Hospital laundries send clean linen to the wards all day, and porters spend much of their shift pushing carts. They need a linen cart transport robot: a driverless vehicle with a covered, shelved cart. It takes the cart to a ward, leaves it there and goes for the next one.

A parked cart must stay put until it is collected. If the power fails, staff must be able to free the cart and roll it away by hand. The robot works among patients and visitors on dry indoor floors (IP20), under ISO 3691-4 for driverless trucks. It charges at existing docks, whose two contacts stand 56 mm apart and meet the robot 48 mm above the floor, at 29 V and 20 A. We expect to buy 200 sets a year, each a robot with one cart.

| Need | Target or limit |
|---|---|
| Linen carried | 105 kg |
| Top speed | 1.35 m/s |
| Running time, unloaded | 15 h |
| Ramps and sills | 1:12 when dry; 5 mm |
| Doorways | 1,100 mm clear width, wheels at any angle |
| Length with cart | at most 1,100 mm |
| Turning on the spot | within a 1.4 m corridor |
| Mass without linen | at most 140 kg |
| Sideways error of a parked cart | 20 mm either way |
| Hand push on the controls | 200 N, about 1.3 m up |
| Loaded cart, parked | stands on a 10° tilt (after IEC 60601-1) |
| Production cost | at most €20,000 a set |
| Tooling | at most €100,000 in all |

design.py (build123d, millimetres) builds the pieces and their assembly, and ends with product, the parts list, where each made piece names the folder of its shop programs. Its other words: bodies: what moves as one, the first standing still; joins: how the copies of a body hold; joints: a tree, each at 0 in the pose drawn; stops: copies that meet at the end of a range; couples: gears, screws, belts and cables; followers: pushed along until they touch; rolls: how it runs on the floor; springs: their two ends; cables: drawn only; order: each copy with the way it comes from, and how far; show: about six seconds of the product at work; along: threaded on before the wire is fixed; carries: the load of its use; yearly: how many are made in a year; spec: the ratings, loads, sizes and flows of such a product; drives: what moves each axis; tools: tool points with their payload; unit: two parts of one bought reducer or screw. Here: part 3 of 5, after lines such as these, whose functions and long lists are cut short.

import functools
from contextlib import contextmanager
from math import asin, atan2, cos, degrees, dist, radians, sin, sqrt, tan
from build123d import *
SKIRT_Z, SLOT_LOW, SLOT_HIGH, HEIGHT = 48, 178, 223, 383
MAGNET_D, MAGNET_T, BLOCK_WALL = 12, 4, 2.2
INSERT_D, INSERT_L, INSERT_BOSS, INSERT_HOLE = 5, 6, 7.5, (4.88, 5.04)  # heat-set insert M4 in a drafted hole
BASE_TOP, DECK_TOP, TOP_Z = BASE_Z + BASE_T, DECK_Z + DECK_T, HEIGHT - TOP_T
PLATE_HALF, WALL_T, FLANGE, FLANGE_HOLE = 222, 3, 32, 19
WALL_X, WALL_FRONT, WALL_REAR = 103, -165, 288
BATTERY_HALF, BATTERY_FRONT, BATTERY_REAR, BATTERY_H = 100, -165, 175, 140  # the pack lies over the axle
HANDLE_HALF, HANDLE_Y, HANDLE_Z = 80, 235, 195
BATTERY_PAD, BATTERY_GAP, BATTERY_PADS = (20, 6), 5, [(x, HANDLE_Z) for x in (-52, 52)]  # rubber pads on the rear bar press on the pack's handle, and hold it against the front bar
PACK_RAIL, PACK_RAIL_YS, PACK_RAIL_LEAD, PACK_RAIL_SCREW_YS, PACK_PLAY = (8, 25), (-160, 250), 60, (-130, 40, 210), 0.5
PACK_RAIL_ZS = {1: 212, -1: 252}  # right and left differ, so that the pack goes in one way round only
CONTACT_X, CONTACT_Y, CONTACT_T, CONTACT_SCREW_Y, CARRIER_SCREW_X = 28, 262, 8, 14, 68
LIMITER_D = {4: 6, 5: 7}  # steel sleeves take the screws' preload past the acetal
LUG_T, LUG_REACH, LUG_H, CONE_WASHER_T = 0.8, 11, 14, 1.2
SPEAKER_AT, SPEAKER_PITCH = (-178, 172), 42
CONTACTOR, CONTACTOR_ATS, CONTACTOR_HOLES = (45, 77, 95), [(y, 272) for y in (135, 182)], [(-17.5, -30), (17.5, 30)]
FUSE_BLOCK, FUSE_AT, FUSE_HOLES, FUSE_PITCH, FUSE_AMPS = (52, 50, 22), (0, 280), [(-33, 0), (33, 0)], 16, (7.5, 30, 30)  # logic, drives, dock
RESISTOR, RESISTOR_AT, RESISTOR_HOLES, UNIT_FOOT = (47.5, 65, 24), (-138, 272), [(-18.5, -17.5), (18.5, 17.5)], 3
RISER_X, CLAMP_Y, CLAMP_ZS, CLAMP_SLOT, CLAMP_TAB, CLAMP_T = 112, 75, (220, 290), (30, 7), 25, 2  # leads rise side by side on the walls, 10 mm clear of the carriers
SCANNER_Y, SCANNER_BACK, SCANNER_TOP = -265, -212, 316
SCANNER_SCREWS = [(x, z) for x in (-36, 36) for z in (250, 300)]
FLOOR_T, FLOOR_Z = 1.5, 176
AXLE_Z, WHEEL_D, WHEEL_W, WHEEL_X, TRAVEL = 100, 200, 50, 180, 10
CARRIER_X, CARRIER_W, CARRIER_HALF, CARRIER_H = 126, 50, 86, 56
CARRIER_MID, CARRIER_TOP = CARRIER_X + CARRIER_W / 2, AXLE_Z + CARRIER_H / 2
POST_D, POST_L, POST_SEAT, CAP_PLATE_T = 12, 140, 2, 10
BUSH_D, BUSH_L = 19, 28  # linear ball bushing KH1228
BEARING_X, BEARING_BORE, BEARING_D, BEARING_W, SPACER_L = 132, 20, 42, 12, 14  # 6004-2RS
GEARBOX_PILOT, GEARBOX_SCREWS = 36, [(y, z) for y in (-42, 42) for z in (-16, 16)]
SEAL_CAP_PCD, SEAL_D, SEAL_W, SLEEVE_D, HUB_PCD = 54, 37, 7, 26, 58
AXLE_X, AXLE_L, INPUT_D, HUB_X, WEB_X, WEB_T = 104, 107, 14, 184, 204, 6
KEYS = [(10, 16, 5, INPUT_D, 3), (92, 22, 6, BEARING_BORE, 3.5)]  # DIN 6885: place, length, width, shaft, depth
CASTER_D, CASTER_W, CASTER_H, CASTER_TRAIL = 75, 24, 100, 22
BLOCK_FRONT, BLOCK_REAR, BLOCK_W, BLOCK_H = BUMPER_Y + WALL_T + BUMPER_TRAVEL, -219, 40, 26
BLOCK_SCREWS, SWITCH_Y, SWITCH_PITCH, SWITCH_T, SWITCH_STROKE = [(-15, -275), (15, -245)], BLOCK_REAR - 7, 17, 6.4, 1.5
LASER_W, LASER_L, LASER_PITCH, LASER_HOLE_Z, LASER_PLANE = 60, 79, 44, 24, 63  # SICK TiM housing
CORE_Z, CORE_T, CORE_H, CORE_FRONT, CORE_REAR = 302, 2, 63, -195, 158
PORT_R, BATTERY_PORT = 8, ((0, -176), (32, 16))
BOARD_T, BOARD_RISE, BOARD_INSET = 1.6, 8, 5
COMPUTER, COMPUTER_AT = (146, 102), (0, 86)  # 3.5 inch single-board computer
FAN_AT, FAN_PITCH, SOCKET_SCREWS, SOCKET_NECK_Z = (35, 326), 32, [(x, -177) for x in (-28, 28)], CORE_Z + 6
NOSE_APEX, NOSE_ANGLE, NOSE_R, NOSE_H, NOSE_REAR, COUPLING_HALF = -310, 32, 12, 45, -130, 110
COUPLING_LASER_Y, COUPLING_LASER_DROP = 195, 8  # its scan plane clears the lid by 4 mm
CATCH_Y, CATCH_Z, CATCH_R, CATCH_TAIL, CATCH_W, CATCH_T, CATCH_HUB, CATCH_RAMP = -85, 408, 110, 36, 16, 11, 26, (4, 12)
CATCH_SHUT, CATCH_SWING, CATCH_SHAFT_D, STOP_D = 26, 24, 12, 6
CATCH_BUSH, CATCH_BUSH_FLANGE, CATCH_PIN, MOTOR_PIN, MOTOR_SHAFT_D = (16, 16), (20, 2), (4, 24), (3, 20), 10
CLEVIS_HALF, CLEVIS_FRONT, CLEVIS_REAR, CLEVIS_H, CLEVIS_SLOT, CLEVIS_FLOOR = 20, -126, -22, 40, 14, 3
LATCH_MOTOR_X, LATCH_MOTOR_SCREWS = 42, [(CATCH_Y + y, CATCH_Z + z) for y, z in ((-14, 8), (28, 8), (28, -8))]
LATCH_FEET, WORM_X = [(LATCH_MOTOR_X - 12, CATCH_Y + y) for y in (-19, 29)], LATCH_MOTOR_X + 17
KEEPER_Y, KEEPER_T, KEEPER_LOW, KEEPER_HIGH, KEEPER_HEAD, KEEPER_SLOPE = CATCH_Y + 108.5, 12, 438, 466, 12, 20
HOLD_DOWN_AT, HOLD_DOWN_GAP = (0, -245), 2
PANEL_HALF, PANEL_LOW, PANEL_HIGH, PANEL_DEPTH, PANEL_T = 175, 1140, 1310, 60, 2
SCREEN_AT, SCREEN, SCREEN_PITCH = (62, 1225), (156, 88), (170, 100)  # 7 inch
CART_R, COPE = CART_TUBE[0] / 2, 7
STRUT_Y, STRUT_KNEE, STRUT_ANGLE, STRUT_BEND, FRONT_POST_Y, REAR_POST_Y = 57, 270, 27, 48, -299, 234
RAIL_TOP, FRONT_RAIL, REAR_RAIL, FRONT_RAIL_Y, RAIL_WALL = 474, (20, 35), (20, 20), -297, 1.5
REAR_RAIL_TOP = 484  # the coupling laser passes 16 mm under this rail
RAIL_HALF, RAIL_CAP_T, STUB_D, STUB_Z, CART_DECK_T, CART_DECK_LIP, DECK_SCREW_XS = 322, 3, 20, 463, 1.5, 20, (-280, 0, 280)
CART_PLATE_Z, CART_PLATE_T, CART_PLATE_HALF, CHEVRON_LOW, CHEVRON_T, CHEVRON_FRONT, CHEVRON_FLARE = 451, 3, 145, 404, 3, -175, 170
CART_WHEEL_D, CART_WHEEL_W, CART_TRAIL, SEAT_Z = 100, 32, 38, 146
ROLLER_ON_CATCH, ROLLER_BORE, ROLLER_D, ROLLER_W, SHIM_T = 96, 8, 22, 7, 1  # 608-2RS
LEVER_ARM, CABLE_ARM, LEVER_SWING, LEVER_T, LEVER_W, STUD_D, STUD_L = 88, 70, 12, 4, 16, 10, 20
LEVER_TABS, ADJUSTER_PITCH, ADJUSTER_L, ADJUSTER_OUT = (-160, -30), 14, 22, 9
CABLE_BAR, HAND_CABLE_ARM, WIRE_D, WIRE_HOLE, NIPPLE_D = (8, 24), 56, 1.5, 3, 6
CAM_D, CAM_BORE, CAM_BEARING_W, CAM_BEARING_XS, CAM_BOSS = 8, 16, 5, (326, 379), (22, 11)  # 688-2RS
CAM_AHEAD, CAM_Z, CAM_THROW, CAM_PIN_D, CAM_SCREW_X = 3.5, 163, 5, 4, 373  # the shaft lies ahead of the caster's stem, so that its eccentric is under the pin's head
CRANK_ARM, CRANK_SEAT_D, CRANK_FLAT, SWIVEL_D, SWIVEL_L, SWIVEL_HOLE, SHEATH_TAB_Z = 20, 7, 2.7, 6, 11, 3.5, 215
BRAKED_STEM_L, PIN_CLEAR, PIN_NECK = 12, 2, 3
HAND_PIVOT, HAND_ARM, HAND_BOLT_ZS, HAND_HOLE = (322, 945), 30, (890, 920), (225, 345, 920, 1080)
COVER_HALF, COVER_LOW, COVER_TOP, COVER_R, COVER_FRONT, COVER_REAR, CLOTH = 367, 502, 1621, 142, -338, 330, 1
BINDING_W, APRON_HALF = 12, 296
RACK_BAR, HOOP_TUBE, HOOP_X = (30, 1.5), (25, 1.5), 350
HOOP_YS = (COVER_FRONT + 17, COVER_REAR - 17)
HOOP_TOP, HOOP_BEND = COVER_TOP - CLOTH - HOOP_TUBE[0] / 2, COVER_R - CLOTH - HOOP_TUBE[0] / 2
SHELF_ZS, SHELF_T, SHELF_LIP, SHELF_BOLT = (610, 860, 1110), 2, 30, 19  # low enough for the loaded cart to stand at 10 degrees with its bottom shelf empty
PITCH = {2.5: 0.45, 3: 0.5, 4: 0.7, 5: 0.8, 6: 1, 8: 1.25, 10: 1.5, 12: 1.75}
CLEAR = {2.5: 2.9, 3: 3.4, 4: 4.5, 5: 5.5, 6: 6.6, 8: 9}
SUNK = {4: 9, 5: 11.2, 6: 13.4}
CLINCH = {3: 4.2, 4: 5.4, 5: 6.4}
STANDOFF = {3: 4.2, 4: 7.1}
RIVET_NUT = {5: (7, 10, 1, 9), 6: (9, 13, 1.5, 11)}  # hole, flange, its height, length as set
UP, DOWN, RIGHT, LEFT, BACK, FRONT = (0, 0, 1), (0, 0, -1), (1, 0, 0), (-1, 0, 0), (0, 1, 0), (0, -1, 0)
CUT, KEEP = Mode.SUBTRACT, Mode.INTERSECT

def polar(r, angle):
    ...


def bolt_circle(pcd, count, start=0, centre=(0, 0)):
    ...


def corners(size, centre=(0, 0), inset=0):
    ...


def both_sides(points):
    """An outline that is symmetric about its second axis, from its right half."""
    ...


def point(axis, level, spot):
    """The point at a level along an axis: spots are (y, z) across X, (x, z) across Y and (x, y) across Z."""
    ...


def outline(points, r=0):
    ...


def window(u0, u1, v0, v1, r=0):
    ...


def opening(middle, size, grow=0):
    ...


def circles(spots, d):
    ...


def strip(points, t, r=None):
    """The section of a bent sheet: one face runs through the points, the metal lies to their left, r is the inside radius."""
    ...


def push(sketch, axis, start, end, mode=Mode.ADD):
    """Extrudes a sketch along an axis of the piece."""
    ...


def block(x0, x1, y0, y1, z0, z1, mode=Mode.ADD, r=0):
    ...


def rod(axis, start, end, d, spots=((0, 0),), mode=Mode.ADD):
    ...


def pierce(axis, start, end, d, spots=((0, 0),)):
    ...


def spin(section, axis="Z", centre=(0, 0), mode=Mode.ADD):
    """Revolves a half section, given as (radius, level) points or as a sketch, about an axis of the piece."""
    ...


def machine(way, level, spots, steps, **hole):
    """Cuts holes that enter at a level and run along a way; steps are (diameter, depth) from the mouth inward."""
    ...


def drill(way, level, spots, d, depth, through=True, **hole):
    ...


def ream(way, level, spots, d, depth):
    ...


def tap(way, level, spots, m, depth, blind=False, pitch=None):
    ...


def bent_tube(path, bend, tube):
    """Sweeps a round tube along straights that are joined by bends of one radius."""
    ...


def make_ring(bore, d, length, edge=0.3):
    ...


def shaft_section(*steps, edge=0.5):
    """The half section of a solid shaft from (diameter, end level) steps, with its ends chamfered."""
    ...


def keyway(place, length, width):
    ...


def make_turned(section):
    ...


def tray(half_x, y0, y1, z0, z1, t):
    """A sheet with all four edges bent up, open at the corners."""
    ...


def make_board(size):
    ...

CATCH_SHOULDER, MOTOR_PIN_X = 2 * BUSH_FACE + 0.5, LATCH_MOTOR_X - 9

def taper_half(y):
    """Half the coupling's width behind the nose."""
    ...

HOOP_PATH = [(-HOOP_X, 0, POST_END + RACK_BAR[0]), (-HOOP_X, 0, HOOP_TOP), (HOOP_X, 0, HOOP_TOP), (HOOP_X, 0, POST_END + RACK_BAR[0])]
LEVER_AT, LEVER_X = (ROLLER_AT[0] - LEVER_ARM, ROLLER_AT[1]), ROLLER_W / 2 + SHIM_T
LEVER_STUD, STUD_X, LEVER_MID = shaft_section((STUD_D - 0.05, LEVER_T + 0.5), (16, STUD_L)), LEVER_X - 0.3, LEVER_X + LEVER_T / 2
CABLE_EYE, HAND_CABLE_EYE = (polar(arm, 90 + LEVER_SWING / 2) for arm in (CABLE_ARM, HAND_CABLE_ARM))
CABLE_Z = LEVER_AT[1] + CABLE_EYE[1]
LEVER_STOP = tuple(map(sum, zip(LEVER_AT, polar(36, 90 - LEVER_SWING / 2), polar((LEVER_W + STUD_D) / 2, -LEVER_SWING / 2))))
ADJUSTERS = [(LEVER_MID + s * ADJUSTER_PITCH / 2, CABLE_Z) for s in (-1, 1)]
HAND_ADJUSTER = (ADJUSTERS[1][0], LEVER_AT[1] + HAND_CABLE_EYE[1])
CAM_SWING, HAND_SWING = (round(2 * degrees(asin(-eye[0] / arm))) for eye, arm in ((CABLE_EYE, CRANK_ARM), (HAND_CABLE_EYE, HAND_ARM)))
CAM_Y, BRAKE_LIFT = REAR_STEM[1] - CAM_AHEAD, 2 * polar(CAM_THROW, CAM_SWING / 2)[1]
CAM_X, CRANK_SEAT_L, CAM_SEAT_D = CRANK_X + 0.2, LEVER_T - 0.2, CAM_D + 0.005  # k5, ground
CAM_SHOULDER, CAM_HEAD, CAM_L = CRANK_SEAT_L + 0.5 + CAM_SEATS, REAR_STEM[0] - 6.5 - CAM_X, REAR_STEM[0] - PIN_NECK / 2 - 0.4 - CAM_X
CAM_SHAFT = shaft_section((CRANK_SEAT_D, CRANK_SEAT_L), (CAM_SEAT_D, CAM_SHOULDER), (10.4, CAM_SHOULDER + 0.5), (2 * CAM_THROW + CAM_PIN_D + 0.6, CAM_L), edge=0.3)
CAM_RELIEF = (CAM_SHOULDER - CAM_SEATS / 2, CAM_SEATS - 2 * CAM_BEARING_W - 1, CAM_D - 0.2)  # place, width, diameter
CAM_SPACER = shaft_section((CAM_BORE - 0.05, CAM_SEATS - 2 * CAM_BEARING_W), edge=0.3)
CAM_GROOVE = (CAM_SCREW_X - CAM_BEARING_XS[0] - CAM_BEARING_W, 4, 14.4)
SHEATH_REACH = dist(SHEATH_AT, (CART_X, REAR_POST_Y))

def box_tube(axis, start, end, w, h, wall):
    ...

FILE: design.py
def make_cart_coupling_plate():
    """Its front edge is welded to the front rail, and its two upturned rear tabs to the rear rail."""
    front, rear, top = FRONT_RAIL_Y + FRONT_RAIL[0] / 2, REAR_POST_Y - REAR_RAIL[0] / 2, CART_PLATE_Z + CART_PLATE_T
    with BuildPart() as plate:
        push(strip([(front, CART_PLATE_Z), (rear, CART_PLATE_Z), (rear, REAR_RAIL_TOP - 6)], CART_PLATE_T), "X", -CART_PLATE_HALF, CART_PLATE_HALF)
        block(-16, 22, LEVER_AT[0] - 14, KEEPER_Y + KEEPER_HEAD, CART_PLATE_Z, top, CUT, r=2)  # the catch rises into this slot, and the lever's roller hangs in it
        block(-60, 60, COUPLING_LASER_Y - 35, rear + 10, CART_PLATE_Z, REAR_RAIL_TOP, CUT, r=6)  # the coupling laser rides up here
        pierce("Z", CART_PLATE_Z, top, CLEAR[6], [HOLD_DOWN_AT])
    return plate.part


def make_latch_keeper():
    """Its front is square to the catch, which so opens without drawing the cart back, and is tall enough for the robot to ride 6 mm higher or lower."""
    head, tail, brow = KEEPER_Y + KEEPER_HEAD, KEEPER_Y + 80, KEEPER_Y - (KEEPER_HIGH - KEEPER_LOW) * tan(radians(KEEPER_SLOPE))
    with BuildPart() as keeper:
        side = [(KEEPER_Y, KEEPER_LOW), (tail - 25, KEEPER_LOW), (tail, CART_PLATE_Z - 4), (tail, CART_PLATE_Z), (head, CART_PLATE_Z), (head, KEEPER_HIGH), (brow, KEEPER_HIGH)]
        push(outline(side), "X", -KEEPER_T / 2, KEEPER_T / 2)
    return keeper.part


def chevron_strip():
    """Half of the cart's guide: it takes the push of the nose, tapers like the guide bars, and flares at its mouth."""
    x, mouth, slope = COUPLING_HALF + 1, taper_half(CHEVRON_FLARE) + 1, tan(radians(NOSE_ANGLE))
    path = [(mouth + 32, CHEVRON_FLARE + 70), (mouth, CHEVRON_FLARE), (x, NOSE_APEX + x / slope), ((CHEVRON_FRONT - NOSE_APEX) * slope, CHEVRON_FRONT)]
    push(strip(path, CHEVRON_T), "Z", CHEVRON_LOW, CART_PLATE_Z)


def make_right_chevron():
    with BuildPart() as chevron:
        chevron_strip()
    return chevron.part


def make_left_chevron():
    with BuildPart() as chevron:
        chevron_strip()
        mirror(about=Plane.YZ, mode=Mode.REPLACE)
    return chevron.part


def make_brake_lever():
    """A bell crank: the catch lifts the roller on its long arm, and its upright arm pulls the cables."""
    with BuildPart() as lever:
        with BuildSketch():
            for end in ((LEVER_ARM, 0), CABLE_EYE):
                SlotCenterPoint((end[0] / 2, end[1] / 2), end, LEVER_W)
            Circle(11)
        extrude(amount=LEVER_T)
        pierce("Z", 0, LEVER_T, ROLLER_BORE + 0.2, [(LEVER_ARM, 0)])
        pierce("Z", 0, LEVER_T, CABLE_BAR[0] + 0.1, [CABLE_EYE, HAND_CABLE_EYE])
        ream(DOWN, LEVER_T, [(0, 0)], STUD_D, LEVER_T)
    return lever.part


def make_cable_bar():
    """It is welded across the lever. A wire is threaded through a hole, and pulls its ball nipple into the countersink; left slack, it slides back."""
    d, length = CABLE_BAR
    with BuildPart() as bar:
        rod("Z", -length / 2, length / 2, d)
        seat = [(NIPPLE_D, 0), (WIRE_HOLE, (NIPPLE_D - WIRE_HOLE) / 2), (WIRE_HOLE, d)]
        machine(LEFT, d / 2, [(0, s * ADJUSTER_PITCH / 2) for s in (-1, 1)], seat, d=WIRE_HOLE, depth=d, through=True, countersink=NIPPLE_D)
    return bar.part


def make_lever_bracket():
    """Its web carries the lever's pivot and stop; its tabs take the sheaths of the casters' cables behind, and of the hand lever's in front."""
    (front, rear), x, foot = LEVER_TABS, STUD_X + STUD_L + CART_PLATE_T, CART_PLATE_Z + CART_PLATE_T
    with BuildPart() as bracket:
        push(strip([(-9, front), (x, front), (x, rear), (-9, rear)], CART_PLATE_T), "Z", foot, round(CABLE_Z) + 11)
        push(window(rear - 14, rear + 10, foot - 10, foot + 45, 4), "X", -9, x, CUT)  # the roller's arm passes
        pierce("X", 0, x, CLEAR[6], [LEVER_AT, LEVER_STOP])
        drill(FRONT, rear, ADJUSTERS, CLEAR[6], CART_PLATE_T)
        drill(BACK, front, [HAND_ADJUSTER], CLEAR[6], CART_PLATE_T)
    return bracket.part


def make_lever_stud():
    with BuildPart() as stud:
        spin(LEVER_STUD)
        tap(UP, 0, [(0, 0)], 5, 9, blind=True)
        tap(DOWN, STUD_L, [(0, 0)], 6, 11, blind=True)
    return stud.part


def crank_seat(play=0):
    r = CRANK_SEAT_D / 2 + play
    return circles([(0, 0)], 2 * r) & window(-CRANK_FLAT - play, r + 1, -r - 1, r + 1)


def cut_groove(place, width, d):
    spin(window(d / 2, d, place - width / 2, place + width / 2), mode=CUT)


def make_brake_cam_shaft():
    """The hardened eccentric on its end lies under the head of the caster's brake pin; a flat on the other end takes the crank."""
    with BuildPart() as shaft:
        spin(CAM_SHAFT)
        cut_groove(*CAM_RELIEF)
        push(circles([(0, 0)], 2 * CAM_BORE) - circles([(CAM_THROW, 0)], CAM_PIN_D), "Z", CAM_HEAD, CAM_L, CUT)
        block(-CAM_D, -CRANK_FLAT, -CAM_D, CAM_D, 0, CRANK_SEAT_L, CUT)
        tap(UP, 0, [(0, 0)], 3, 9, blind=True)
    return shaft.part


def make_cam_spacer():
    """It lies between the bearings' outer rings; a set screw in its groove keeps the whole in the arm."""
    with BuildPart() as spacer:
        spin(CAM_SPACER)
        cut_groove(*CAM_GROOVE)
        drill(DOWN, CAM_SPACER[-1][1], [(0, 0)], 12, CAM_SPACER[-1][1] + 1)
    return spacer.part


def make_brake_crank():
    with BuildPart() as crank:
        with BuildSketch():
            SlotCenterPoint((CRANK_ARM / 2, 0), (CRANK_ARM, 0), 15)
            add(crank_seat(0.05), mode=CUT)
        extrude(amount=LEVER_T)
        pierce("Z", 0, LEVER_T, SWIVEL_D + 0.2, [(CRANK_ARM, 0)])
    return crank.part


def make_sheath_tab():
    """Its notch sits on an upright, and the adjuster in its hole stops the cable's sheath above the crank."""
    with BuildPart() as tab:
        with BuildSketch():
            SlotCenterPoint((SHEATH_REACH / 2, 0), (SHEATH_REACH, 0), 18)
            Circle(CART_R + 0.1, mode=CUT)
        extrude(amount=CART_PLATE_T)
        pierce("Z", 0, CART_PLATE_T, CLEAR[6], [(SHEATH_REACH, 0)])
    return tab.part


# ---------------------------------------------------------------- linen rack and cover

def make_rack_bar():
    side, wall = RACK_BAR
    with BuildPart() as bar:
        box_tube("Y", COVER_FRONT + CLOTH, COVER_REAR - CLOTH, side, side, wall)
        drill(DOWN, side / 2, [(0, FRONT_POST_Y), (0, REAR_POST_Y)], CLEAR[6], side)
        drill(DOWN, side / 2, [(0, FRONT_POST_Y), (0, REAR_POST_Y)], 11.5, wall + 1)  # the screws pass, and clamp the lower wall only
    return bar.part


def make_rack_hoop():
    with BuildPart() as hoop:
        bent_tube(HOOP_PATH, HOOP_BEND, HOOP_TUBE)
        drill(FRONT, HOOP_TUBE[0] / 2, [(s * HOOP_X, z - SHELF_BOLT) for s in (-1, 1) for z in SHELF_ZS], RIVET_NUT[6][0], 4)
        drill(FRONT, HOOP_TUBE[0] / 2, [(-HOOP_X, z) for z in HAND_BOLT_ZS], RIVET_NUT[6][0], 4)  # the hand lever, on the rear hoop
    return hoop.part


def make_shelf():
    """Built upside down, with a lip on all four sides."""
    seat = HOOP_TUBE[0] / 2 + RIVET_NUT[6][2]
    y0, y1 = HOOP_YS[0] + seat, HOOP_YS[1] - seat
    with BuildPart() as shelf:
        tray(HOOP_X + 15, y0, y1, 0, SHELF_LIP, SHELF_T)
        pierce("Y", y0, y1, CLEAR[6], [(s * HOOP_X, SHELF_BOLT) for s in (-1, 1)])
    return shelf.part


def cover_outline(grow=0):
    with BuildSketch() as sketch:
        Polygon(*both_sides([(COVER_HALF + grow, COVER_LOW - grow), (COVER_HALF + grow, COVER_TOP + grow)]), align=None)
        fillet(sketch.vertices().group_by(Axis.Y)[-1], COVER_R + grow)
    return sketch.sketch


def make_cover_panel():
    with BuildPart() as panel:
        push(cover_outline(), "Z", 0, CLOTH)
    return panel.part


def make_rear_cover_panel():
    x0, x1, low, high = HAND_HOLE
    with BuildPart() as panel:
        push(cover_outline(), "Z", 0, CLOTH)
        block(-x1, -x0, low, high, 0, CLOTH, CUT, r=30)  # a hand reaches the brakes' release lever
    return panel.part


def make_cover_band():
    path = [(COVER_HALF, COVER_LOW), (COVER_HALF, COVER_TOP), (-COVER_HALF, COVER_TOP), (-COVER_HALF, COVER_LOW)]
    with BuildPart() as band:
        push(strip(path, CLOTH, COVER_R - CLOTH), "Y", COVER_FRONT + CLOTH, COVER_REAR - CLOTH)
    return band.part


def make_cover_apron():
    y, fold, deck = COVER_FRONT + CLOTH, COVER_LOW + 3, RAIL_TOP + CART_DECK_T
    with BuildPart() as apron:
        push(strip([(y, fold + 25), (y, fold), (FRONT_RAIL_Y - 6, fold), (FRONT_RAIL_Y - 6, deck)], CLOTH, 4), "X", -APRON_HALF, APRON_HALF)
    return apron.part


def make_binding():
    """Tape folded over the seam of a panel and the band."""
    with BuildPart() as tape:
        push(cover_outline(CLOTH), "Z", -BINDING_W, CLOTH)
        push(cover_outline(), "Z", -BINDING_W, 0, CUT)
        push(cover_outline(-BINDING_W), "Z", 0, CLOTH, CUT)
        block(-COVER_HALF, COVER_HALF, COVER_LOW - CLOTH, COVER_LOW, -BINDING_W, -CLOTH, CUT)
    return tape.part


# ---------------------------------------------------------------- bought parts, to their catalogue sizes

def hexagon(across):
    with BuildSketch() as sketch:
        RegularPolygon(across / 2, 6, major_radius=False)
    return sketch.sketch


def make_screw(standard, m, length):
    key = {2.5: 2, 3: 2.5, 4: 3, 5: 4, 6: 5, 8: 6}.get(m)
    shank = [(0, -length), (0.4 * m, -length), (m / 2, 0.1 * m - length)]
    with BuildPart() as screw:
        if standard == "ISO4762":
            r = {2.5: 4.5, 3: 5.5, 4: 7, 5: 8.5, 6: 10, 8: 13}[m] / 2
            spin([*shank, (m / 2, 0), (r, 0), (r, 0.9 * m), (0.9 * r, m), (0, m)])
            push(hexagon(key), "Z", 0.45 * m, m, CUT)
        elif standard == "ISO10642":
            spin([*shank, (m / 2, (m - SUNK[m]) / 2), (SUNK[m] / 2, 0), (0, 0)])
            push(hexagon(0.6 * m), "Z", -0.4 * m, 0, CUT)
        elif standard == "ISO4026":
            spin([*shank, (m / 2, 0), (0, 0)])
            push(hexagon(m / 2), "Z", -m / 2, 0, CUT)
        elif standard == "TAPPING":
            r, h = 0.95 * m, 0.83 * m
            spin([(0, -length), (0.1 * m, -length), (m / 2, 0.8 * m - length), (m / 2, 0), (r, 0), (r, 0.58 * h), (0.65 * r, h), (0, h)])
            push(hexagon(0.6 * m), "Z", 0.46 * h, h, CUT)
        else:
            r, h = {3: 5.7, 4: 7.6, 5: 9.5, 6: 10.5, 8: 14}[m] / 2, 0.55 * m
            spin([*shank, (m / 2, 0), (r, 0), (r, 0.15 * h), (0.9 * r, 0.4 * h), (0.4 * r, h), (0, h)])
            push(hexagon(0.6 * m), "Z", 0.3 * h, h, CUT)
    return screw.part


def make_nut(m, across, height):
    with BuildPart() as nut:
        push(hexagon(across), "Z", 0, height)
        pierce("Z", 0, height, m)
    return nut.part


def make_clinch_nut(m):
    d, height = {4: (7.9, 2), 5: (8.7, 2)}[m]
    return make_turned([(m / 2, -0.9), (CLINCH[m] / 2, -0.9), (CLINCH[m] / 2, 0), (d / 2, 0), (d / 2, height), (m / 2, height)])


def make_tube(bore, d, low, high):
    return make_turned([(bore / 2, low), (d / 2, low), (d / 2, high), (bore / 2, high)])


def make_grommet(hole, sheet):
    r = hole / 2
    return make_turned([(r - 2.5, -1.5), (r + 1, -1.5), (r + 1, 0), (r, 0), (r, sheet), (r + 2.5, sheet), (r + 2.5, sheet + 2), (r - 2.5, sheet + 2)])


def make_stack(*steps):
    """A round part from (diameter, from, to) steps along z."""
    with BuildPart() as part:
        for d, low, high in steps:
            rod("Z", low, high, d)
    return part.part


def make_spacer(m, length):
    with BuildPart() as spacer:
        push(hexagon(m + 3), "Z", 0, length)
        rod("Z", -5, 0, m)
        pierce("Z", length - 7, length, m)
    return spacer.part


def make_key(length, width):
    with BuildPart() as key:
        push(keyway(0, length, width), "X", 0, width)
    return key.part


def make_gearmotor():
    """The nine parts of the drive unit, along z, where z is the distance from the robot's middle."""
    parts = {}
    with BuildPart() as parts["Gearbox case"]:
        spin([(11, 76), (35, 76), (35, CARRIER_X), (GEARBOX_PILOT / 2 - 0.02, CARRIER_X), (GEARBOX_PILOT / 2 - 0.02, CARRIER_X + 2), (12, CARRIER_X + 2), (12, CARRIER_X + 1), (15, CARRIER_X + 1), (15, 99.5), (11, 99.5)])
        push(window(-26, 26, -50, 50, 6) - circles([(0, 0)], 40), "Z", CARRIER_X - 7, CARRIER_X)
        pierce("Z", CARRIER_X - 7, CARRIER_X, CLEAR[5], [(z, y) for y, z in GEARBOX_SCREWS])
    with BuildPart() as parts["Gearbox output"]:
        rod("Z", 99.6, CARRIER_X + 0.9, 29.9)
        pierce("Z", AXLE_X - 1, CARRIER_X + 1.5, INPUT_D)
        block(0, INPUT_D / 2 + 2.3, -2.5, 2.5, AXLE_X - 1, CARRIER_X + 1.5, CUT)
    parts = {name: builder.part for name, builder in parts.items()}
    return parts | {
        "Gearbox sun": make_tube(10, 20, 80, 99),
        "Motor stator": make_turned([(5.03, 36), (40, 36), (40, 76), (5.03, 76), (5.03, 70), (24.5, 70), (24.5, 42), (5.03, 42)]),
        "Motor rotor": make_stack((10, 7, 98), (48, 42.5, 69.5)),
        "Brake magnet": make_turned([(6, 16), (31, 16), (31, 36), (26, 36), (26, 31), (6, 31)]),
        "Brake disc": make_tube(10, 50, 31.2, 35.8),
        "Encoder": make_turned([(0, 4), (21, 4), (21, 16), (17, 16), (17, 6), (0, 6)]),
        "Encoder disc": make_tube(10, 30, 9, 11),
    }


def make_tyre(d, width, bore, shoulder):
    with BuildSketch() as section:
        Polygon((bore / 2, -width / 2), (d / 2, -width / 2), (d / 2, width / 2), (bore / 2, width / 2), align=None)
        fillet(section.vertices().group_by(Axis.X)[-1], shoulder)
    with BuildPart() as tyre:
        spin(section.sketch)
    return tyre.part


def make_drive_rim():
    half, web = WHEEL_W / 2, WEB_X - WHEEL_X - WHEEL_W / 2
    with BuildPart() as rim:
        spin([(20, web), (58, web), (60, -half), (65, -half), (65, half), (60, half), (58, web + WEB_T), (20, web + WEB_T)])
        pierce("Z", web, web + WEB_T, CLEAR[6], bolt_circle(HUB_PCD, 4, 45))
    return rim.part


def make_caster_centre(d, width, axle):
    r, half = 0.38 * d, width / 2
    face = [(axle / 2 + 0.03, half + 1.5), (axle, half + 1.5), (axle + 3, half - 1), (r - 5, half - 3), (r - 2, half - 0.5), (r, half - 0.5)]
    return make_turned(face + [(u, -v) for u, v in face[::-1]])


def make_caster_fork(d, width, trail, top, race, axle, bore=0):
    """A pressed fork with its lower race and axle bolt; the wheel trails toward -y, and z = 0 is the floor."""
    inside, t, hub = width / 2 + 2, 2.5, (-trail, d / 2)
    with BuildPart() as fork:
        push(strip([(inside + t, 0), (inside + t, top), (-inside - t, top), (-inside - t, 0)], t), "Y", -d, d)
        with BuildSketch(Plane.YZ) as leg:
            Polygon((hub[0] - 11, hub[1] - 11), (hub[0] + 9, hub[1] - 11), (0.4 * race, top - 0.3 * d), (0.4 * race, top + 1), (-0.62 * race, top + 1), align=None)
            fillet(leg.vertices().group_by(Axis.Y)[0], 9)
        extrude(amount=width, both=True, mode=KEEP)
        spin([(0, top), (race / 2 - 3, top), (race / 2, top + 3), (race / 2, top + 7), (0, top + 7)])
        rod("X", -inside - t - 7, inside + t, axle, [hub])
        for side in (-1, 1):
            push(Pos(*hub) * hexagon(1.6 * axle), "X", side * (inside + t), side * (inside + t + 4.5))
        if bore:
            pierce("Z", top - t, top + 7, bore)
    return fork.part


def make_caster_stem(top, race, seat, m, length, bore=0):
    """The fixed race of a swivel caster, pressed in two steps, with its hexagon and threaded stem."""
    foot, rise = top + 7.1, min(seat - top - 12, 16)
    with BuildPart() as stem:
        for d, low, high in ((race, foot, foot + 0.6 * rise), (0.7 * race, foot + 0.6 * rise, foot + rise)):
            rod("Z", low, high, d)
            fillet(stem.edges().sort_by(Axis.Z)[-1], 0.8 * (high - low))
        push(hexagon(1.5 * m + 1), "Z", foot + rise, seat)
        rod("Z", seat, seat + length, m)
        if bore:
            pierce("Z", foot, seat + length, bore)
    return stem.part


def make_cable_swivel():
    """z = 0 is the face of its head; the wire passes the head along y."""
    with BuildPart() as swivel:
        rod("Z", -SWIVEL_L, 0, 9)
        rod("Z", 0, LEVER_T + 0.3, SWIVEL_D)
        pierce("Y", -5, 5, 2, [(0, -SWIVEL_HOLE)])
        pierce("Z", -SWIVEL_L, -SWIVEL_HOLE, 4)
        pierce("Z", -1.7, LEVER_T + 0.3, 3)
    return swivel.part


def make_cable_nipple():
    with BuildPart() as nipple:
        Sphere(NIPPLE_D / 2)
    return nipple.part


def make_edge_guard(size, sheet):
    """A U-section strip, closed to a ring; z = 0 is the sheet's far face."""
    with BuildPart() as guard:
        for grow, low, high in ((1, -1.5, 0), (0, 0, sheet), (1.5, sheet, sheet + 1.5)):
            push(opening((0, 0), size, grow), "Z", low, high)
        push(opening((0, 0), size, -1.5), "Z", -1.5, sheet + 1.5, CUT)
    return guard.part


def make_harness_clamp():
    (w, h), low = CLAMP_SLOT, RISER_X - WALL_X - WALL_T - CLAMP_SLOT[1] / 2
    with BuildPart() as clamp:
        push(window(-w / 2 - CLAMP_T, w / 2 + CLAMP_T, 0, low + h + CLAMP_T, 2) - window(-w / 2, w / 2, low, low + h, 1), "Y", -6, 6)
        block(0, CLAMP_TAB + 6, -6, 6, 0, CLAMP_T)
        pierce("Z", 0, CLAMP_T, CLEAR[4], [(CLAMP_TAB, 0)])
    return clamp.part


def make_ring_lug():
    """Its barrel is bent up beside the ring."""
    with BuildPart() as lug:
        rod("Z", 0, LUG_T, 10)
        block(-LUG_REACH, 0, -3, 3, 0, LUG_T)
        rod("Z", 0, LUG_H, 6.5, [(-LUG_REACH, 0)])
        pierce("Z", 0, LUG_T, 5.3)
        pierce("Z", LUG_H - 8, LUG_H, 4.4, [(-LUG_REACH, 0)])
    return lug.part


def make_contactor():
    w, h, depth = CONTACTOR
    with BuildPart() as contactor:
        block(-w / 2, w / 2, -h / 2, h / 2, 0, depth - 15, r=2)
        block(-w / 2, w / 2, -w / 2, w / 2, 0, depth, r=2)
        for x, y in CONTACTOR_HOLES:
            block(0.6 * x, 2 * x, 0.75 * y, 2 * y, UNIT_FOOT, depth, CUT)  # a socket reaches the nut
        pierce("Z", 0, UNIT_FOOT, CLEAR[4], CONTACTOR_HOLES)
    return contactor.part


def fuse_blades(x=0, grip=0, depth=6.5, level=0, mode=Mode.ADD):
    """The two blades of an ISO 8820-3 fuse, type C."""
    for s in (-1, 1):
        block(x - 0.32 + grip, x + 0.32 - grip, s * 2.05, s * 7.25, level - depth, level, mode)


def make_blade_fuse():
    with BuildPart() as fuse:
        block(-2.55, 2.55, -9.55, 9.55, 0, 12.2, r=1)
        fuse_blades()
    return fuse.part


def make_fuse_block():
    w, h, depth = FUSE_BLOCK
    with BuildPart() as holder:
        block(-w / 2, w / 2, -h / 2, h / 2, 0, depth, r=3)
        block(FUSE_HOLES[0][0] - 6, FUSE_HOLES[1][0] + 6, -8, 8, 0, UNIT_FOOT, r=4)
        pierce("Z", 0, UNIT_FOOT, CLEAR[4], FUSE_HOLES)
        for k in (-1, 0, 1):
            fuse_blades(k * FUSE_PITCH, 0.01, 7, depth, CUT)
    return holder.part


def make_brake_resistor():
    w, h, depth = RESISTOR
    with BuildPart() as resistor:
        block(-w / 2, w / 2, -h / 2, h / 2, 0, UNIT_FOOT)
        block(-12.5, 12.5, -h / 2, h / 2, 0, depth)
        rod("Y", -h / 2 - 10, h / 2 + 10, 4, [(0, depth / 2)])
        pierce("Z", 0, UNIT_FOOT, CLEAR[4], RESISTOR_HOLES)
    return resistor.part


def make_laser():
    """A 270 degree laser scanner: z = 0 is its foot, its back faces +y."""
    half, spots = LASER_W / 2, [(s * LASER_PITCH / 2, 0) for s in (-1, 1)]
    with BuildPart() as laser:
        block(-half, half, -half, half, 0, 46, r=5)
        spin([(0, 46), (26, 46), (22, LASER_L - 3), (19, LASER_L), (0, LASER_L)])
        pierce("Z", 0, 6, 3, spots)
        pierce("Y", half - 6, half, 3, [(x, LASER_HOLE_Z) for x, _ in spots])
    return laser.part


def make_safety_scanner():
    """It hangs head down, so that its scan plane lies in the middle of the slot."""
    with BuildPart() as scanner:
        block(-51, 51, SCANNER_Y - 52, SCANNER_BACK, SLOT_HIGH + 4, SCANNER_TOP, r=10)
        spin([(0, 164), (47, 164), (47, 180), (44, 181), (34, SLOT_HIGH + 4), (0, SLOT_HIGH + 4)], centre=(0, SCANNER_Y))
        pierce("Y", SCANNER_BACK - 9, SCANNER_BACK, 5, SCANNER_SCREWS)
    return scanner.part


def make_battery():
    with BuildPart() as battery:
        block(-BATTERY_HALF, BATTERY_HALF, BATTERY_FRONT, BATTERY_REAR, 0, BATTERY_H, r=6)
        handle = both_sides([(HANDLE_HALF, BATTERY_REAR), (HANDLE_HALF, HANDLE_Y)])
        push(strip(handle, 8), "Z", HANDLE_Z - DECK_TOP - 12, HANDLE_Z - DECK_TOP + 12)
        push(outline(both_sides([(16, BATTERY_FRONT - 12), (18, BATTERY_FRONT - 9), (18, BATTERY_FRONT)])), "Z", 112, 128)
        for side, z in PACK_RAIL_ZS.items():
            half = PACK_RAIL[1] / 2 + PACK_PLAY
            groove = [(BATTERY_FRONT, half + 4), (BATTERY_FRONT + 15, half), (BATTERY_REAR, half)]
            groove += [(y, -h) for y, h in groove[::-1]]
            push(outline([(y, z - DECK_TOP + h) for y, h in groove]), "X", side * (WALL_X - PACK_RAIL[0] - PACK_PLAY), side * WALL_X, CUT)
    return battery.part


def make_battery_socket():
    with BuildPart() as socket:
        block(-35, 35, BATTERY_FRONT - 22, BATTERY_FRONT, CORE_Z - 40, CORE_Z, r=3)
        block(-18.2, 18.2, BATTERY_FRONT - 13, BATTERY_FRONT, DECK_TOP + 111.8, DECK_TOP + 128.2, CUT)
        chamfer(socket.faces().sort_by(Axis.Y)[-1].inner_wires()[0].edges(), 2)
        push(opening(*BATTERY_PORT, -0.5), "Z", CORE_Z, SOCKET_NECK_Z)  # its neck takes the leads through the core's floor
        pierce("Z", CORE_Z - 10, CORE_Z, 4, SOCKET_SCREWS)
    return socket.part


def make_computer():
    with BuildPart() as computer:
        add(make_board(COMPUTER))
        block(-55, 55, -38, 38, BOARD_T, 12)
        for x in range(-52, 53, 13):
            block(x - 1.5, x + 1.5, -38, 38, 12, 28)
    return computer.part


def make_fan():
    with BuildPart() as fan:
        block(-20, 20, -20, 20, 0, 10, r=3)
        pierce("Z", 2, 10, 37)
        rod("Z", 2, 9, 18)
        pierce("Z", 0, 2, 8, bolt_circle(27, 8))
        pierce("Z", 0, 10, 3, corners((FAN_PITCH, FAN_PITCH)))
    return fan.part


def make_speaker():
    with BuildPart() as speaker:
        push(window(-8, 8, -SPEAKER_PITCH - 7, SPEAKER_PITCH + 7, 5), "Z", 0, 2)
        spin([(0, 0), (37, 0), (37, 3), (22, 18), (22, 34), (0, 34)])
        spin([(0, 0), (30, 0), (10, 12), (0, 12)], mode=CUT)
        pierce("Z", 0, 2, CLEAR[4], [(0, s * SPEAKER_PITCH) for s in (-1, 1)])
    return speaker.part


def make_bumper_switch():
    with BuildPart() as switch:
        block(-SWITCH_T / 2, SWITCH_T / 2, SWITCH_Y - 5, SWITCH_Y + 5, -12, 12)
        pierce("Y", SWITCH_Y - 1, SWITCH_Y + 5, 3.1)
        pierce("X", -SWITCH_T, SWITCH_T, 2.7, [(SWITCH_Y, s * SWITCH_PITCH / 2) for s in (-1, 1)])
    return switch.part


def make_latch_motor():
    """A worm gearmotor: z = 0 is its mounting face, with the output on the axis; the free end of the worm takes a hex key."""
    worm = (0, LATCH_MOTOR_X - WORM_X)
    with BuildPart() as motor:
        block(-15, 15, -20, 38, -34, 0, r=3)
        push(circles([worm], 28), "Y", 38, 95)
        push(Pos(*worm) * hexagon(5), "Y", -20, -13, CUT)
        pierce("Z", -20, 0, MOTOR_SHAFT_D + 0.06)
        pierce("Z", -8, 0, 4, [(z - CATCH_Z, y - CATCH_Y) for y, z in LATCH_MOTOR_SCREWS])
    return motor.part


def make_latch_motor_shaft():
    with BuildPart() as shaft:
        rod("Z", -19.8, 15, MOTOR_SHAFT_D - 0.02)
        pierce("Y", -MOTOR_SHAFT_D, MOTOR_SHAFT_D, MOTOR_PIN[0] + 0.05, [(0, LATCH_MOTOR_X - MOTOR_PIN_X)])
    return shaft.part


def make_catch_bush():
    """z = 0 is the face under its flange."""
    bore, r, (flange, t) = CATCH_SHAFT_D / 2 + 0.01, CATCH_BUSH[0] / 2 + 0.015, CATCH_BUSH_FLANGE
    end = t - CATCH_BUSH[1]
    return make_turned([(bore, end), (r - 0.3, end), (r, end + 0.3), (r, 0), (flange / 2, 0), (flange / 2, t), (bore, t)])


def make_buffer(foot, tip, length, taper):
    """A rubber buffer that hangs from z = 0, with an M6 insert."""
    return make_turned([(0, -length), (tip / 2, -length), (foot / 2, taper - length), (foot / 2, 0), (3, 0), (3, -12), (0, -12)])


HAND_Y = HOOP_YS[1] - HOOP_TUBE[0] / 2 - RIVET_NUT[6][2]
HAND_EYE = tuple(a + b for a, b in zip(HAND_PIVOT, polar(HAND_ARM, 180 - HAND_SWING / 2)))
HAND_SHEATH = (HAND_EYE[0], HAND_Y + 6, HAND_BOLT_ZS[0])

def make_hand_lever_bracket():
    (x, z), low = HAND_PIVOT, HAND_BOLT_ZS[0] - 10
    with BuildPart() as bracket:
        push(outline([(HAND_EYE[0] - 7, low), (HOOP_X + 11, low), (HOOP_X + 11, z - 14), (x + 6, z + 12), (x - 12, z + 12), (HAND_EYE[0] - 7, low + 28)], 5), "Y", HAND_Y - 4, HAND_Y)
        block(HAND_EYE[0] - 6, HAND_EYE[0] + 6, HAND_Y, HAND_Y + 12, HAND_SHEATH[2] - 4, HAND_SHEATH[2] + 14)
        pierce("Z", low, HAND_SHEATH[2] + 14, 2, [HAND_SHEATH[:2]])
        pierce("Z", low, HAND_SHEATH[2], 4.2, [HAND_SHEATH[:2]])
        rod("Y", HAND_Y, HAND_Y + 12, 6, [HAND_PIVOT])
        rod("Y", HAND_Y + 12, HAND_Y + 14, 11, [HAND_PIVOT])
        pierce("Y", HAND_Y - 4, HAND_Y, CLEAR[6], [(HOOP_X, z) for z in HAND_BOLT_ZS])
    return bracket.part


def make_hand_lever():
    """It is squeezed toward the hoop's leg."""
    (x, z), (eye_x, eye_z) = HAND_PIVOT, HAND_EYE
    with BuildPart() as lever:
        blade = [(x + 8, z - 9), (x + 6, z + 115), (x - 3, z + 115), (x - 7, z + 22), (eye_x - 6, eye_z + 6), (eye_x - 6, eye_z - 5), (x - 6, z - 9)]
        push(outline(blade, 4), "Y", HAND_Y + 0.3, HAND_Y + 11.7)
        pierce("Y", HAND_Y, HAND_Y + 12, 6.1, [HAND_PIVOT])
    return lever.part


def make_screen():
    w, h = SCREEN_PITCH
    with BuildPart() as screen:
        block(-w / 2 - 5, w / 2 + 5, -h / 2 - 5, h / 2 + 5, -24, 0, r=3)
        block(1 - SCREEN[0] / 2, SCREEN[0] / 2 - 1, 1 - SCREEN[1] / 2, SCREEN[1] / 2 - 1, 0, PANEL_T, r=2)
        pierce("Z", -8, 0, 3, corners(SCREEN_PITCH))
    return screen.part


def make_antenna():
    return make_turned([(0, -12), (8, -12), (8, 0), (10, 0), (10, 8), (5, 12), (3, 69), (0, 69)])


def make_beacon():
    return make_turned([(0, -14), (8, -14), (8, 0), (26, 0), (26, 58), (20, 69), (0, 69)])


def make_stop_button():
    return make_turned([(0, -34), (8, -34), (8, 0), (14, 0), (14, 10), (9, 12), (9, 17), (20, 18), (20, 25), (12, 30), (0, 31)])


# ---------------------------------------------------------------- the list of pieces

PIECES, MAKERS, PLACES, BODIES, JOINS, JOINTS, STOPS, SPRINGS, FOLLOWERS, WHEELS = {}, {}, {}, {"base": []}, [], [], [], [], [], []
STEPS, FRAMES = [[]], [Location()]


def made(material, finish, *names, **more):
    for name in names:
        folder = name.lower().replace(" ", "_")
        PIECES[name], MAKERS[name] = {"folder": folder, "material": material, "finish": finish, **more}, globals()["make_" + folder]


def bought(name, sold_as, maker, finish=None, grams=None, threads=(), **more):
    given = {"finish": finish, "grams": grams, "threads": list(threads), **more}
    PIECES[name], MAKERS[name] = {"bought": sold_as, **{key: value for key, value in given.items() if value}}, maker
    return name


def thread(male, m, start, end, pitch=None):
    return {"male": male, "d": m, "pitch": pitch or PITCH[m], "from": list(start), "to": list(end)}


def tapped(m, axis, start, end, spots):
    return [thread(False, m, point(axis, start, spot), point(axis, end, spot)) for spot in spots]


def stud(m, start, end, pitch=None):
    return [thread(True, m, (0, 0, start), (0, 0, end), pitch)]


WHITE, GREY, BLACK, NAVY = "#ecebe8 paint", "#b4b9b8 paint", "#141414 paint", "#1f2850 fabric"
made("ABS", "#eeeeec paint", "Upper front skin", "Bumper skin", "Upper rear skin", "Lower rear skin", "Battery door")
made("ABS", "#eeeeec plastic", "Light cap")
made("ABS", GREY, "Right side skin", "Left side skin")
made("PA12", GREY, "Right hatch", "Left hatch")
made("ABS", "white plastic", "Side magnet block", "Skin screw block")
made("PA12", "white plastic", "Right end block", "Left end block", "Right bumper block", "Left bumper block", "Door block")
made("PA12", "#eeeeec plastic", "Cutout rim")
made("acrylic", "#ffe3c2 plastic", "Light diffuser")
made("FR4", "green", "Light ring board", "Power board", "Amplifier board", "Cart board")
made("mild steel S235", "zinc steel", "Skin rail", "Skin striker", "Rear bracket", "Battery bar", "Bumper frame", "Switch bar", "Low laser guard", "Latch motor bracket", "Coupling laser bracket", "Hub washer")
made("mild steel S235", "zinc steel", "Scanner bracket", "Brake lever", "Cable bar", "Brake crank")
made("stainless steel 420", "stainless steel", "Brake cam shaft")
made("aluminium 6061-T6", "aluminium", "Base plate", "Mid deck", "Drive carrier", "Suspension cap", "Seal cap", "Bumper guide", "Coupling lid", "Latch clevis")
made("aluminium 6061-T6", WHITE, "Top plate")
made("aluminium 5052-H32", "aluminium", "Bulkhead", "Right tunnel wall", "Left tunnel wall", "Core case", "Core lid", "Shelf")
made("mild steel S235", BLACK, "Slot floor")
made("aluminium 5052-H32", WHITE, "Panel housing", "Panel face")
made("acetal (POM)", "black plastic", "Contact carrier", "Battery rail")
made("phosphor bronze", "bronze", "Caster guide", "Oldham coupler")
made("acetal (POM)", "#8f989d plastic", "Coupling nose", "Guide bar")
made("copper", "nickel", "Charging contact")
made("hardened shaft steel", "steel", "Guide post", "Bumper pin")
made("steel C45", "blackened steel", "Axle", "Wheel hub", "Axle sleeve", "Bearing spacer", "Catch shaft", "Catch")
made("stainless steel 303", "stainless steel", "Caster plunger", "Lever stud", "Cam spacer")
made("rubber NR", "black rubber", "Droop pad")
made("spring steel", "steel", "Drive spring", "Front caster spring", "Rear caster spring", "Bumper spring")
made("mild steel S235", "#5c5e5c paint", "Right laser guard", "Left laser guard")
made("mild steel S235", WHITE, "Post mount", "Post collar", "Post", "Cross arm", "Right low tube", "Left low tube", "Cart strut", "Cart upright", "Tube end", "Caster arm", "Post plug")
made("mild steel S235", WHITE, "Front rail", "Rear rail", "Cart deck", "Cart coupling plate", "Latch keeper", "Right chevron", "Left chevron", "Rack bar", "Rack hoop")
made("mild steel S235", WHITE, "Rail cap", "Rail stub", "Lever bracket", "Sheath tab", "Left caster arm", "Cam boss")
made("fabric", NAVY, "Cover panel", "Rear cover panel", "Cover band", "Cover apron")

GEARMOTOR = "brushless servo gearmotor 24 V 200 W 3900 rpm, planetary gearbox 30:1, spring-applied brake 24 V 0.4 Nm, 512-line encoder and Hall sensors"
for part, grams, finish in (("Gearbox case", 1000, "steel"), ("Gearbox output", 115, "steel"), ("Gearbox sun", 40, "steel"), ("Motor stator", 900, "black paint"), ("Motor rotor", 400, "steel"),
                            ("Brake magnet", 300, "zinc steel"), ("Brake disc", 40, "steel"), ("Encoder", 35, "black plastic"), ("Encoder disc", 5, "steel")):
    bought(part, GEARMOTOR, lambda part=part: make_gearmotor()[part], finish, grams)
bought("Drive tyre", "drive wheel 200 x 50, foam-filled non-marking tyre", lambda: make_tyre(WHEEL_D, WHEEL_W, 130, 12), "#8b8d8e rubber", 900, material="rubber")
bought("Drive rim", "drive wheel 200 x 50, foam-filled non-marking tyre", make_drive_rim, "aluminium", 480, material="aluminium")
bought("Bearing inner ring", "BEARING 6004", lambda: make_tube(BEARING_BORE, 27.05, 0, BEARING_W))
bought("Bearing outer ring", "BEARING 6004", lambda: make_tube(27.55, BEARING_D, 0, BEARING_W))
bought("Lip seal", "shaft seal 26 x 37 x 7 NBR, DIN 3760", lambda: make_turned([(13, 2), (16, 5), (16, 0), (SEAL_D / 2 + 0.1, 0), (SEAL_D / 2 + 0.1, SEAL_W), (15, SEAL_W), (13, 3)]), "black rubber", 6, material="rubber NBR")
bought("Post bush", "linear ball bushing KH1228-PP, 12 x 19 x 28, sealed", lambda: make_ring(POST_D + 0.04, BUSH_D + 0.03, BUSH_L), "steel", 19, material="steel")
bought("Catch bush", "sintered bronze flanged bush 12 x 16 x 16, ISO 2795", make_catch_bush, "bronze", 11, material="sintered bronze")
for _, length, width, _, _ in KEYS:
    bought(f"Key {width}x{length}", f"parallel key DIN 6885 A {width} x {width} x {length}", functools.partial(make_key, length, width), "steel", material="steel")
BUFFER_L = BASE_TOP + POST_L - CARRIER_TOP - TRAVEL
bought("Bump stop", "rubber buffer 20 x 58, M6 insert", lambda: make_buffer(20, 16, BUFFER_L, 4), "black rubber", 28, tapped(6, "Z", 0, -12, [(0, 0)]), material="rubber")
HOLD_DOWN_L = CART_PLATE_Z - HEIGHT - NOSE_H - HOLD_DOWN_GAP
bought("Hold-down buffer", "conical rubber buffer 50 x 21, M6 insert", lambda: make_buffer(50, 20, HOLD_DOWN_L, 14), "black rubber", 40, tapped(6, "Z", 0, -12, [(0, 0)]), material="rubber")
bought("Battery pad", "FOOT {}x{}".format(*BATTERY_PAD), lambda: make_turned([(0, -BATTERY_PAD[1]), (0.42 * BATTERY_PAD[0], -BATTERY_PAD[1]), (BATTERY_PAD[0] / 2, 0), (0, 0)]))
CASTER = (CASTER_D, CASTER_W, CASTER_TRAIL, CASTER_D + 6, 50, 6)
CART_CASTER = (CART_WHEEL_D, CART_WHEEL_W, CART_TRAIL, CART_WHEEL_D + 12, 58, 8)
for kind, sold_as, size, seat, m, length, bore, grams in (
        ("Base caster", "swivel caster 75 mm, ball race, M10 stem, polyurethane tread", CASTER, CASTER_H, 10, 15, 0, (90, 150, 50, 60)),
        ("Cart caster", "swivel caster 100 mm, ball race, M12 stem, antistatic grey tread", CART_CASTER, SEAT_Z, 12, 22, 0, (170, 270, 90, 130)),
        ("Braked caster", "swivel caster 100 mm, M12 stem, antistatic grey tread, central pin brake with a 90 N spring, released by lifting the pin's head, 6 mm of stroke", CART_CASTER, SEAT_Z, 12, BRAKED_STEM_L, 6.1, (170, 270, 90, 130))):
    bought(kind + " stem", sold_as, functools.partial(make_caster_stem, size[3], size[4], seat, m, length, bore), "chrome", grams[0], stud(m, seat, seat + length), material="steel")
    bought(kind + " fork", sold_as, functools.partial(make_caster_fork, *size, bore), "chrome", grams[1], material="steel")
    bought(kind + " centre", sold_as, functools.partial(make_caster_centre, size[0], size[1], size[5]), "#7d837c plastic", grams[2], material="PA6")
    bought(kind + " tyre", sold_as, functools.partial(make_tyre, size[0], size[1], 0.76 * size[0], 0.34 * size[1]), "#55565a rubber", grams[3], material="rubber")
# The lifted pin stands 2 mm above the tread; let down, it has 1.6 mm of travel to spare, so that the tread takes the whole spring.
PIN_TIP, PIN_HEAD = CART_WHEEL_D / 2 + sqrt((CART_WHEEL_D / 2) ** 2 - (CART_TRAIL - 3) ** 2) + PIN_CLEAR, CAM_Z + (BRAKE_LIFT + CAM_PIN_D) / 2
bought("Brake pin", sold_as, lambda: make_stack((6, PIN_TIP, SEAT_Z + BRAKED_STEM_L), (PIN_NECK, SEAT_Z, PIN_HEAD), (10, PIN_HEAD, PIN_HEAD + 2.5)), "steel", 18, material="steel")
HAND_LEVER = "Bowden hand lever, screw-on, 15 mm of cable pull"
bought("Hand lever bracket", HAND_LEVER, make_hand_lever_bracket, "black paint", 70, material="aluminium")
bought("Hand lever", HAND_LEVER, make_hand_lever, "aluminium", 55, material="aluminium")
bought("Battery", "LiFePO4 battery pack 25.6 V 72 Ah with BMS on CAN, thermistor and 40 A fuse, in a case with two guide grooves", make_battery, "#2b2d30 paint", 20000)
bought("Battery socket", "blind-mate battery connector 50 A, 2 poles and 4 signals, its insert floating 1.5 mm each way", make_battery_socket, "black plastic", 70, tapped(4, "Z", CORE_Z, CORE_Z - 10, SOCKET_SCREWS))
bought("Contactor", "contactor, 3 poles 32 A at 24 V DC, with a mirror contact, coil 24 V DC 2.4 W (TeSys LC1D18BL)", make_contactor, "#d8d8d4 plastic", 490)
bought("Fuse block", "fuse block for 3 blade fuses, 32 V 40 A a way, shrouded screw terminals", make_fuse_block, "black plastic", 70)
for amps, colour in ((7.5, "brown"), (30, "green")):
    bought(f"Blade fuse {amps} A", f"blade fuse {amps} A 32 V, ISO 8820-3", make_blade_fuse, f"{colour} plastic", 1.5)
bought("Brake resistor", "aluminium-housed resistor 2.7 ohm 100 W", make_brake_resistor, "brass", 115)
bought("Ring lug", "tinned copper ring lug M5 for 4 mm2, bent 90 degrees", make_ring_lug, "tin", 2, material="copper")
bought("Lug washer", "conical spring washer DIN 6796 M5", lambda: make_tube(5.3, 11, 0, CONE_WASHER_T), "zinc steel", material="steel")
for m, d in LIMITER_D.items():
    bought(f"Carrier sleeve M{m}", f"split steel compression limiter for M{m}, {d} x {CONTACT_T}", functools.partial(make_ring, CLEAR[m], d + 0.04, CONTACT_T, 0.25), "zinc steel", material="steel")
bought("Wall stud", "STUD M4x12", lambda: make_stack((4, 0, 12)))
bought("Harness clamp", "flat cable clamp {} x {}, nylon with a foam lining, screw-on".format(*CLAMP_SLOT), make_harness_clamp, "black plastic", 4, material="PA6")
bought("Safety scanner", "safety laser scanner 24 V 8 W, 270 degrees, PL d, RS-422, fields switched by two encoder inputs and two pairs of static inputs (SICK S300)", make_safety_scanner, "#17171a plastic", 1200, tapped(5, "Y", SCANNER_BACK, SCANNER_BACK - 9, SCANNER_SCREWS))
LASER_FOOT = [(s * LASER_PITCH / 2, 0) for s in (-1, 1)]
bought("Laser", "laser scanner 24 V 4 W, 270 degrees, 4 m, CAN (SICK TiM)", make_laser, "#17171a plastic", 150, tapped(3, "Z", 0, 6, LASER_FOOT) + tapped(3, "Y", LASER_W / 2, LASER_W / 2 - 6, [(x, LASER_HOLE_Z) for x, _ in LASER_FOOT]))
bought("Sonar", "ultrasonic sensor M16, 24 V, 2 m, CAN", lambda: make_stack((16, -22, 0), (19, 0, 38)), "black plastic", 30, stud(16, 0, -22, 1))
bought("Proximity sensor", "inductive proximity sensor M8, 24 V, 4 mm range", lambda: make_stack((8, -30, 0)), "nickel", 12, stud(8, 0, -30, 1))
bought("Hall sensor", "Hall sensor M8, 24 V", lambda: make_stack((8, -30, 0)), "nickel", 12, stud(8, 0, -30, 1))
bought("Bumper switch", "plunger microswitch 30 V 3 A", make_bumper_switch, "black plastic", 4)
bought("Switch plunger", "plunger microswitch 30 V 3 A", lambda: make_stack((3, SWITCH_Y - 0.5, BLOCK_REAR)), "red plastic", 0.1)
bought("Computer", "single-board computer 3.5 inch, 12 V 15 W, with gyroscope, two CAN ports, RS-422, digital and analogue inputs, Ethernet and Wi-Fi", make_computer, "#30343a paint", 380)
bought("Fan", "fan 40 x 40 x 10, 24 V 1.5 W", make_fan, "black plastic", 16, tapped(3, "Z", 0, 10, corners((FAN_PITCH, FAN_PITCH))))
bought("Speaker", "speaker 3 inch, 8 ohm 10 W", make_speaker, "black paint", 210)
LATCH_MOTOR = "DC motor 24 V 10 W with self-locking worm gearbox, 3 rpm, 8 Nm, hexagon socket in the worm for winding by hand"
bought("Latch motor", LATCH_MOTOR, make_latch_motor, "zinc steel", 380, tapped(4, "Z", 0, -8, [(z - CATCH_Z, y - CATCH_Y) for y, z in LATCH_MOTOR_SCREWS]))
bought("Latch motor shaft", LATCH_MOTOR, make_latch_motor_shaft, "steel", 12)
bought("Touchscreen", "touchscreen 7 inch 800 x 480, 12 V 5 W", make_screen, "#101418 plastic", 420, tapped(3, "Z", 0, -8, corners(SCREEN_PITCH)))
bought("Stop button", "emergency stop button 16 mm, 2 NC contacts, 30 V 2 A", make_stop_button, "red plastic", 35, stud(16, 0, -14, 1))
bought("Key switch", "key switch 16 mm, 30 V 1 A", lambda: make_stack((16, -30, 0), (20, 0, 6)), "chrome", 25, stud(16, 0, -14, 1))
bought("Push button", "lit push button 16 mm, 2 changeover contacts, 30 V 1 A", lambda: make_stack((16, -26, 0), (19, 0, 2), (13, 2, 3.5)), "stainless steel", 14, stud(16, 0, -14, 1))
bought("Beacon", "LED beacon 24 V 2 W, M16 stud", make_beacon, "#f0a020 plastic", 80, stud(16, 0, -14, 1))
bought("Antenna", "Wi-Fi antenna 2.4 and 5 GHz, M16 stud", make_antenna, "black plastic", 25, stud(16, 0, -12, 1))
for name, kind in (("Joystick socket", "6 poles"), ("Ethernet socket", "8 poles, screened")):
    bought(name, f"feed-through socket M16, {kind}, keyed", lambda: make_turned([(0, -22), (8, -22), (8, 0), (10, 0), (10, 4), (6, 4), (6, -6), (0, -6)]), "nickel", 20, stud(16, 0, -16, 1))
bought("Harness socket", "feed-through socket M16, 19 poles or 12 and 2 coaxial, keyed", lambda: make_stack((16, -22, 11), (20, 0, 3)), "nickel", 25, stud(16, 0, -18, 1) + stud(16, 3, 11, 1))
HARNESS_PLUG_L = 32
bought("Harness plug", "cable plug M16, 19 poles or 12 and 2 coaxial, keyed", lambda: make_turned([(8, 0), (10, 0), (10, 14), (8, HARNESS_PLUG_L), (0, HARNESS_PLUG_L), (0, 9), (8, 9)]), "nickel", 30, [thread(False, 16, (0, 0, 0), (0, 0, 9), 1)])
bought("Tie mount", "nylon cable tie mount, M4 insert", lambda: make_tube(4, 12, 0, 9), "black plastic", 2, tapped(4, "Z", 0, 9, [(0, 0)]), material="PA6")
bought("Panel nut", "ISO4035 M16x1", lambda: make_nut(16, 24, 8))
bought("Sensor nut", "ISO4035 M8x1", lambda: make_nut(8, 13, 4))
bought("Magnet", f"MAGNET {MAGNET_D}x{MAGNET_T}", lambda: make_stack((MAGNET_D, 0, MAGNET_T)))
bought("Skin insert", f"INSERT M4x{INSERT_L}", lambda: make_tube(4, INSERT_D, -INSERT_L, 0))
bought("Board standoff", f"STANDOFF M3x{BOARD_RISE}", lambda: make_tube(3, STANDOFF[3], 0, BOARD_RISE))
bought("Skin pin", "STANDOFF M4x8", lambda: make_tube(4, STANDOFF[4], 0, 8))
bought("Panel standoff", f"STANDOFF M4x{PANEL_DEPTH}", lambda: make_tube(4, STANDOFF[4], 0, PANEL_DEPTH))
for name, m, length in (("Board spacer", 3, BOARD_RISE), ("Floor spacer", 4, FLOOR_Z - DECK_TOP), ("Laser spacer", 4, COUPLING_LASER_DROP)):
    bought(name, f"hexagon spacer M{m} x {length}, male and female", functools.partial(make_spacer, m, length), "nickel", threads=stud(m, 0, -5) + tapped(m, "Z", length, length - 7, [(0, 0)]), material="brass")
bought("Caster washer", "large washer ISO 7093 M8", lambda: make_tube(8.4, 24, 0, 2), "zinc steel", material="steel")
bought("Lever washer", "large washer ISO 7093 M5", lambda: make_tube(5.3, 15, 0, 1.2), "zinc steel", material="steel")
bought("Roller inner ring", "BEARING 608", lambda: make_tube(ROLLER_BORE, 12.5, 0, ROLLER_W))
bought("Roller outer ring", "BEARING 608", lambda: make_tube(13, ROLLER_D, 0, ROLLER_W))
bought("Roller shim", "shim washer 8 x 12 x 1", lambda: make_tube(ROLLER_BORE + 0.1, 12, 0, SHIM_T), "steel", material="steel")
bought("Cam inner ring", "BEARING 688", lambda: make_tube(CAM_D, 10.6, 0, CAM_BEARING_W))
bought("Cam outer ring", "BEARING 688", lambda: make_tube(11.1, CAM_BORE, 0, CAM_BEARING_W))
bought("Crank washer", "large washer ISO 7093 M3", lambda: make_tube(3.2, 9, 0, 0.8), "zinc steel", material="steel")
bought("Cable swivel", "swivel wire stop for 1.5 mm Bowden wire, 6 mm pin, M4 pinch screw", make_cable_swivel, "nickel", 5,
       tapped(4, "Z", -SWIVEL_L, -SWIVEL_HOLE, [(0, 0)]) + tapped(3, "Z", LEVER_T + 0.3, -1.7, [(0, 0)]), material="brass")
bought("Cable nipple", "ball nipple 6 mm, swaged on the end of a 1.5 mm Bowden wire", make_cable_nipple, "steel", 1, material="steel")
bought("Cable adjuster", "Bowden cable adjuster M6 x 22", lambda: make_turned([(1, -ADJUSTER_L), (3, -ADJUSTER_L), (3, 0), (4.5, 0), (4.5, 9), (2.1, 9), (2.1, 1), (1, 1)]), "nickel", 6, stud(6, 0, -ADJUSTER_L), material="brass")
bought("Adjuster nut", "ISO4035 M6", lambda: make_nut(6, 10, 3.2))
for name, (d, length) in (("Stop pin", (STOP_D, 2 * CLEVIS_HALF)), ("Catch pin", CATCH_PIN)):
    bought(name, f"ISO2338 {d}x{length}", functools.partial(make_turned, shaft_section((d, length), edge=d / 10)))
bought("Motor pin", "hardened dowel pin ISO 8734 {} x {}".format(*MOTOR_PIN), lambda: make_turned(shaft_section(MOTOR_PIN, edge=0.3)), "steel", material="bearing steel 100Cr6")
HOOP_HOLE = RIVET_NUT[6][0]
bought("Hoop plug", f"ribbed blanking plug for a {HOOP_HOLE} mm hole", lambda: make_stack((HOOP_HOLE + 0.3, -4, 0), (HOOP_HOLE + 3, 0, 1.5)), "white rubber", 1, material="TPE")
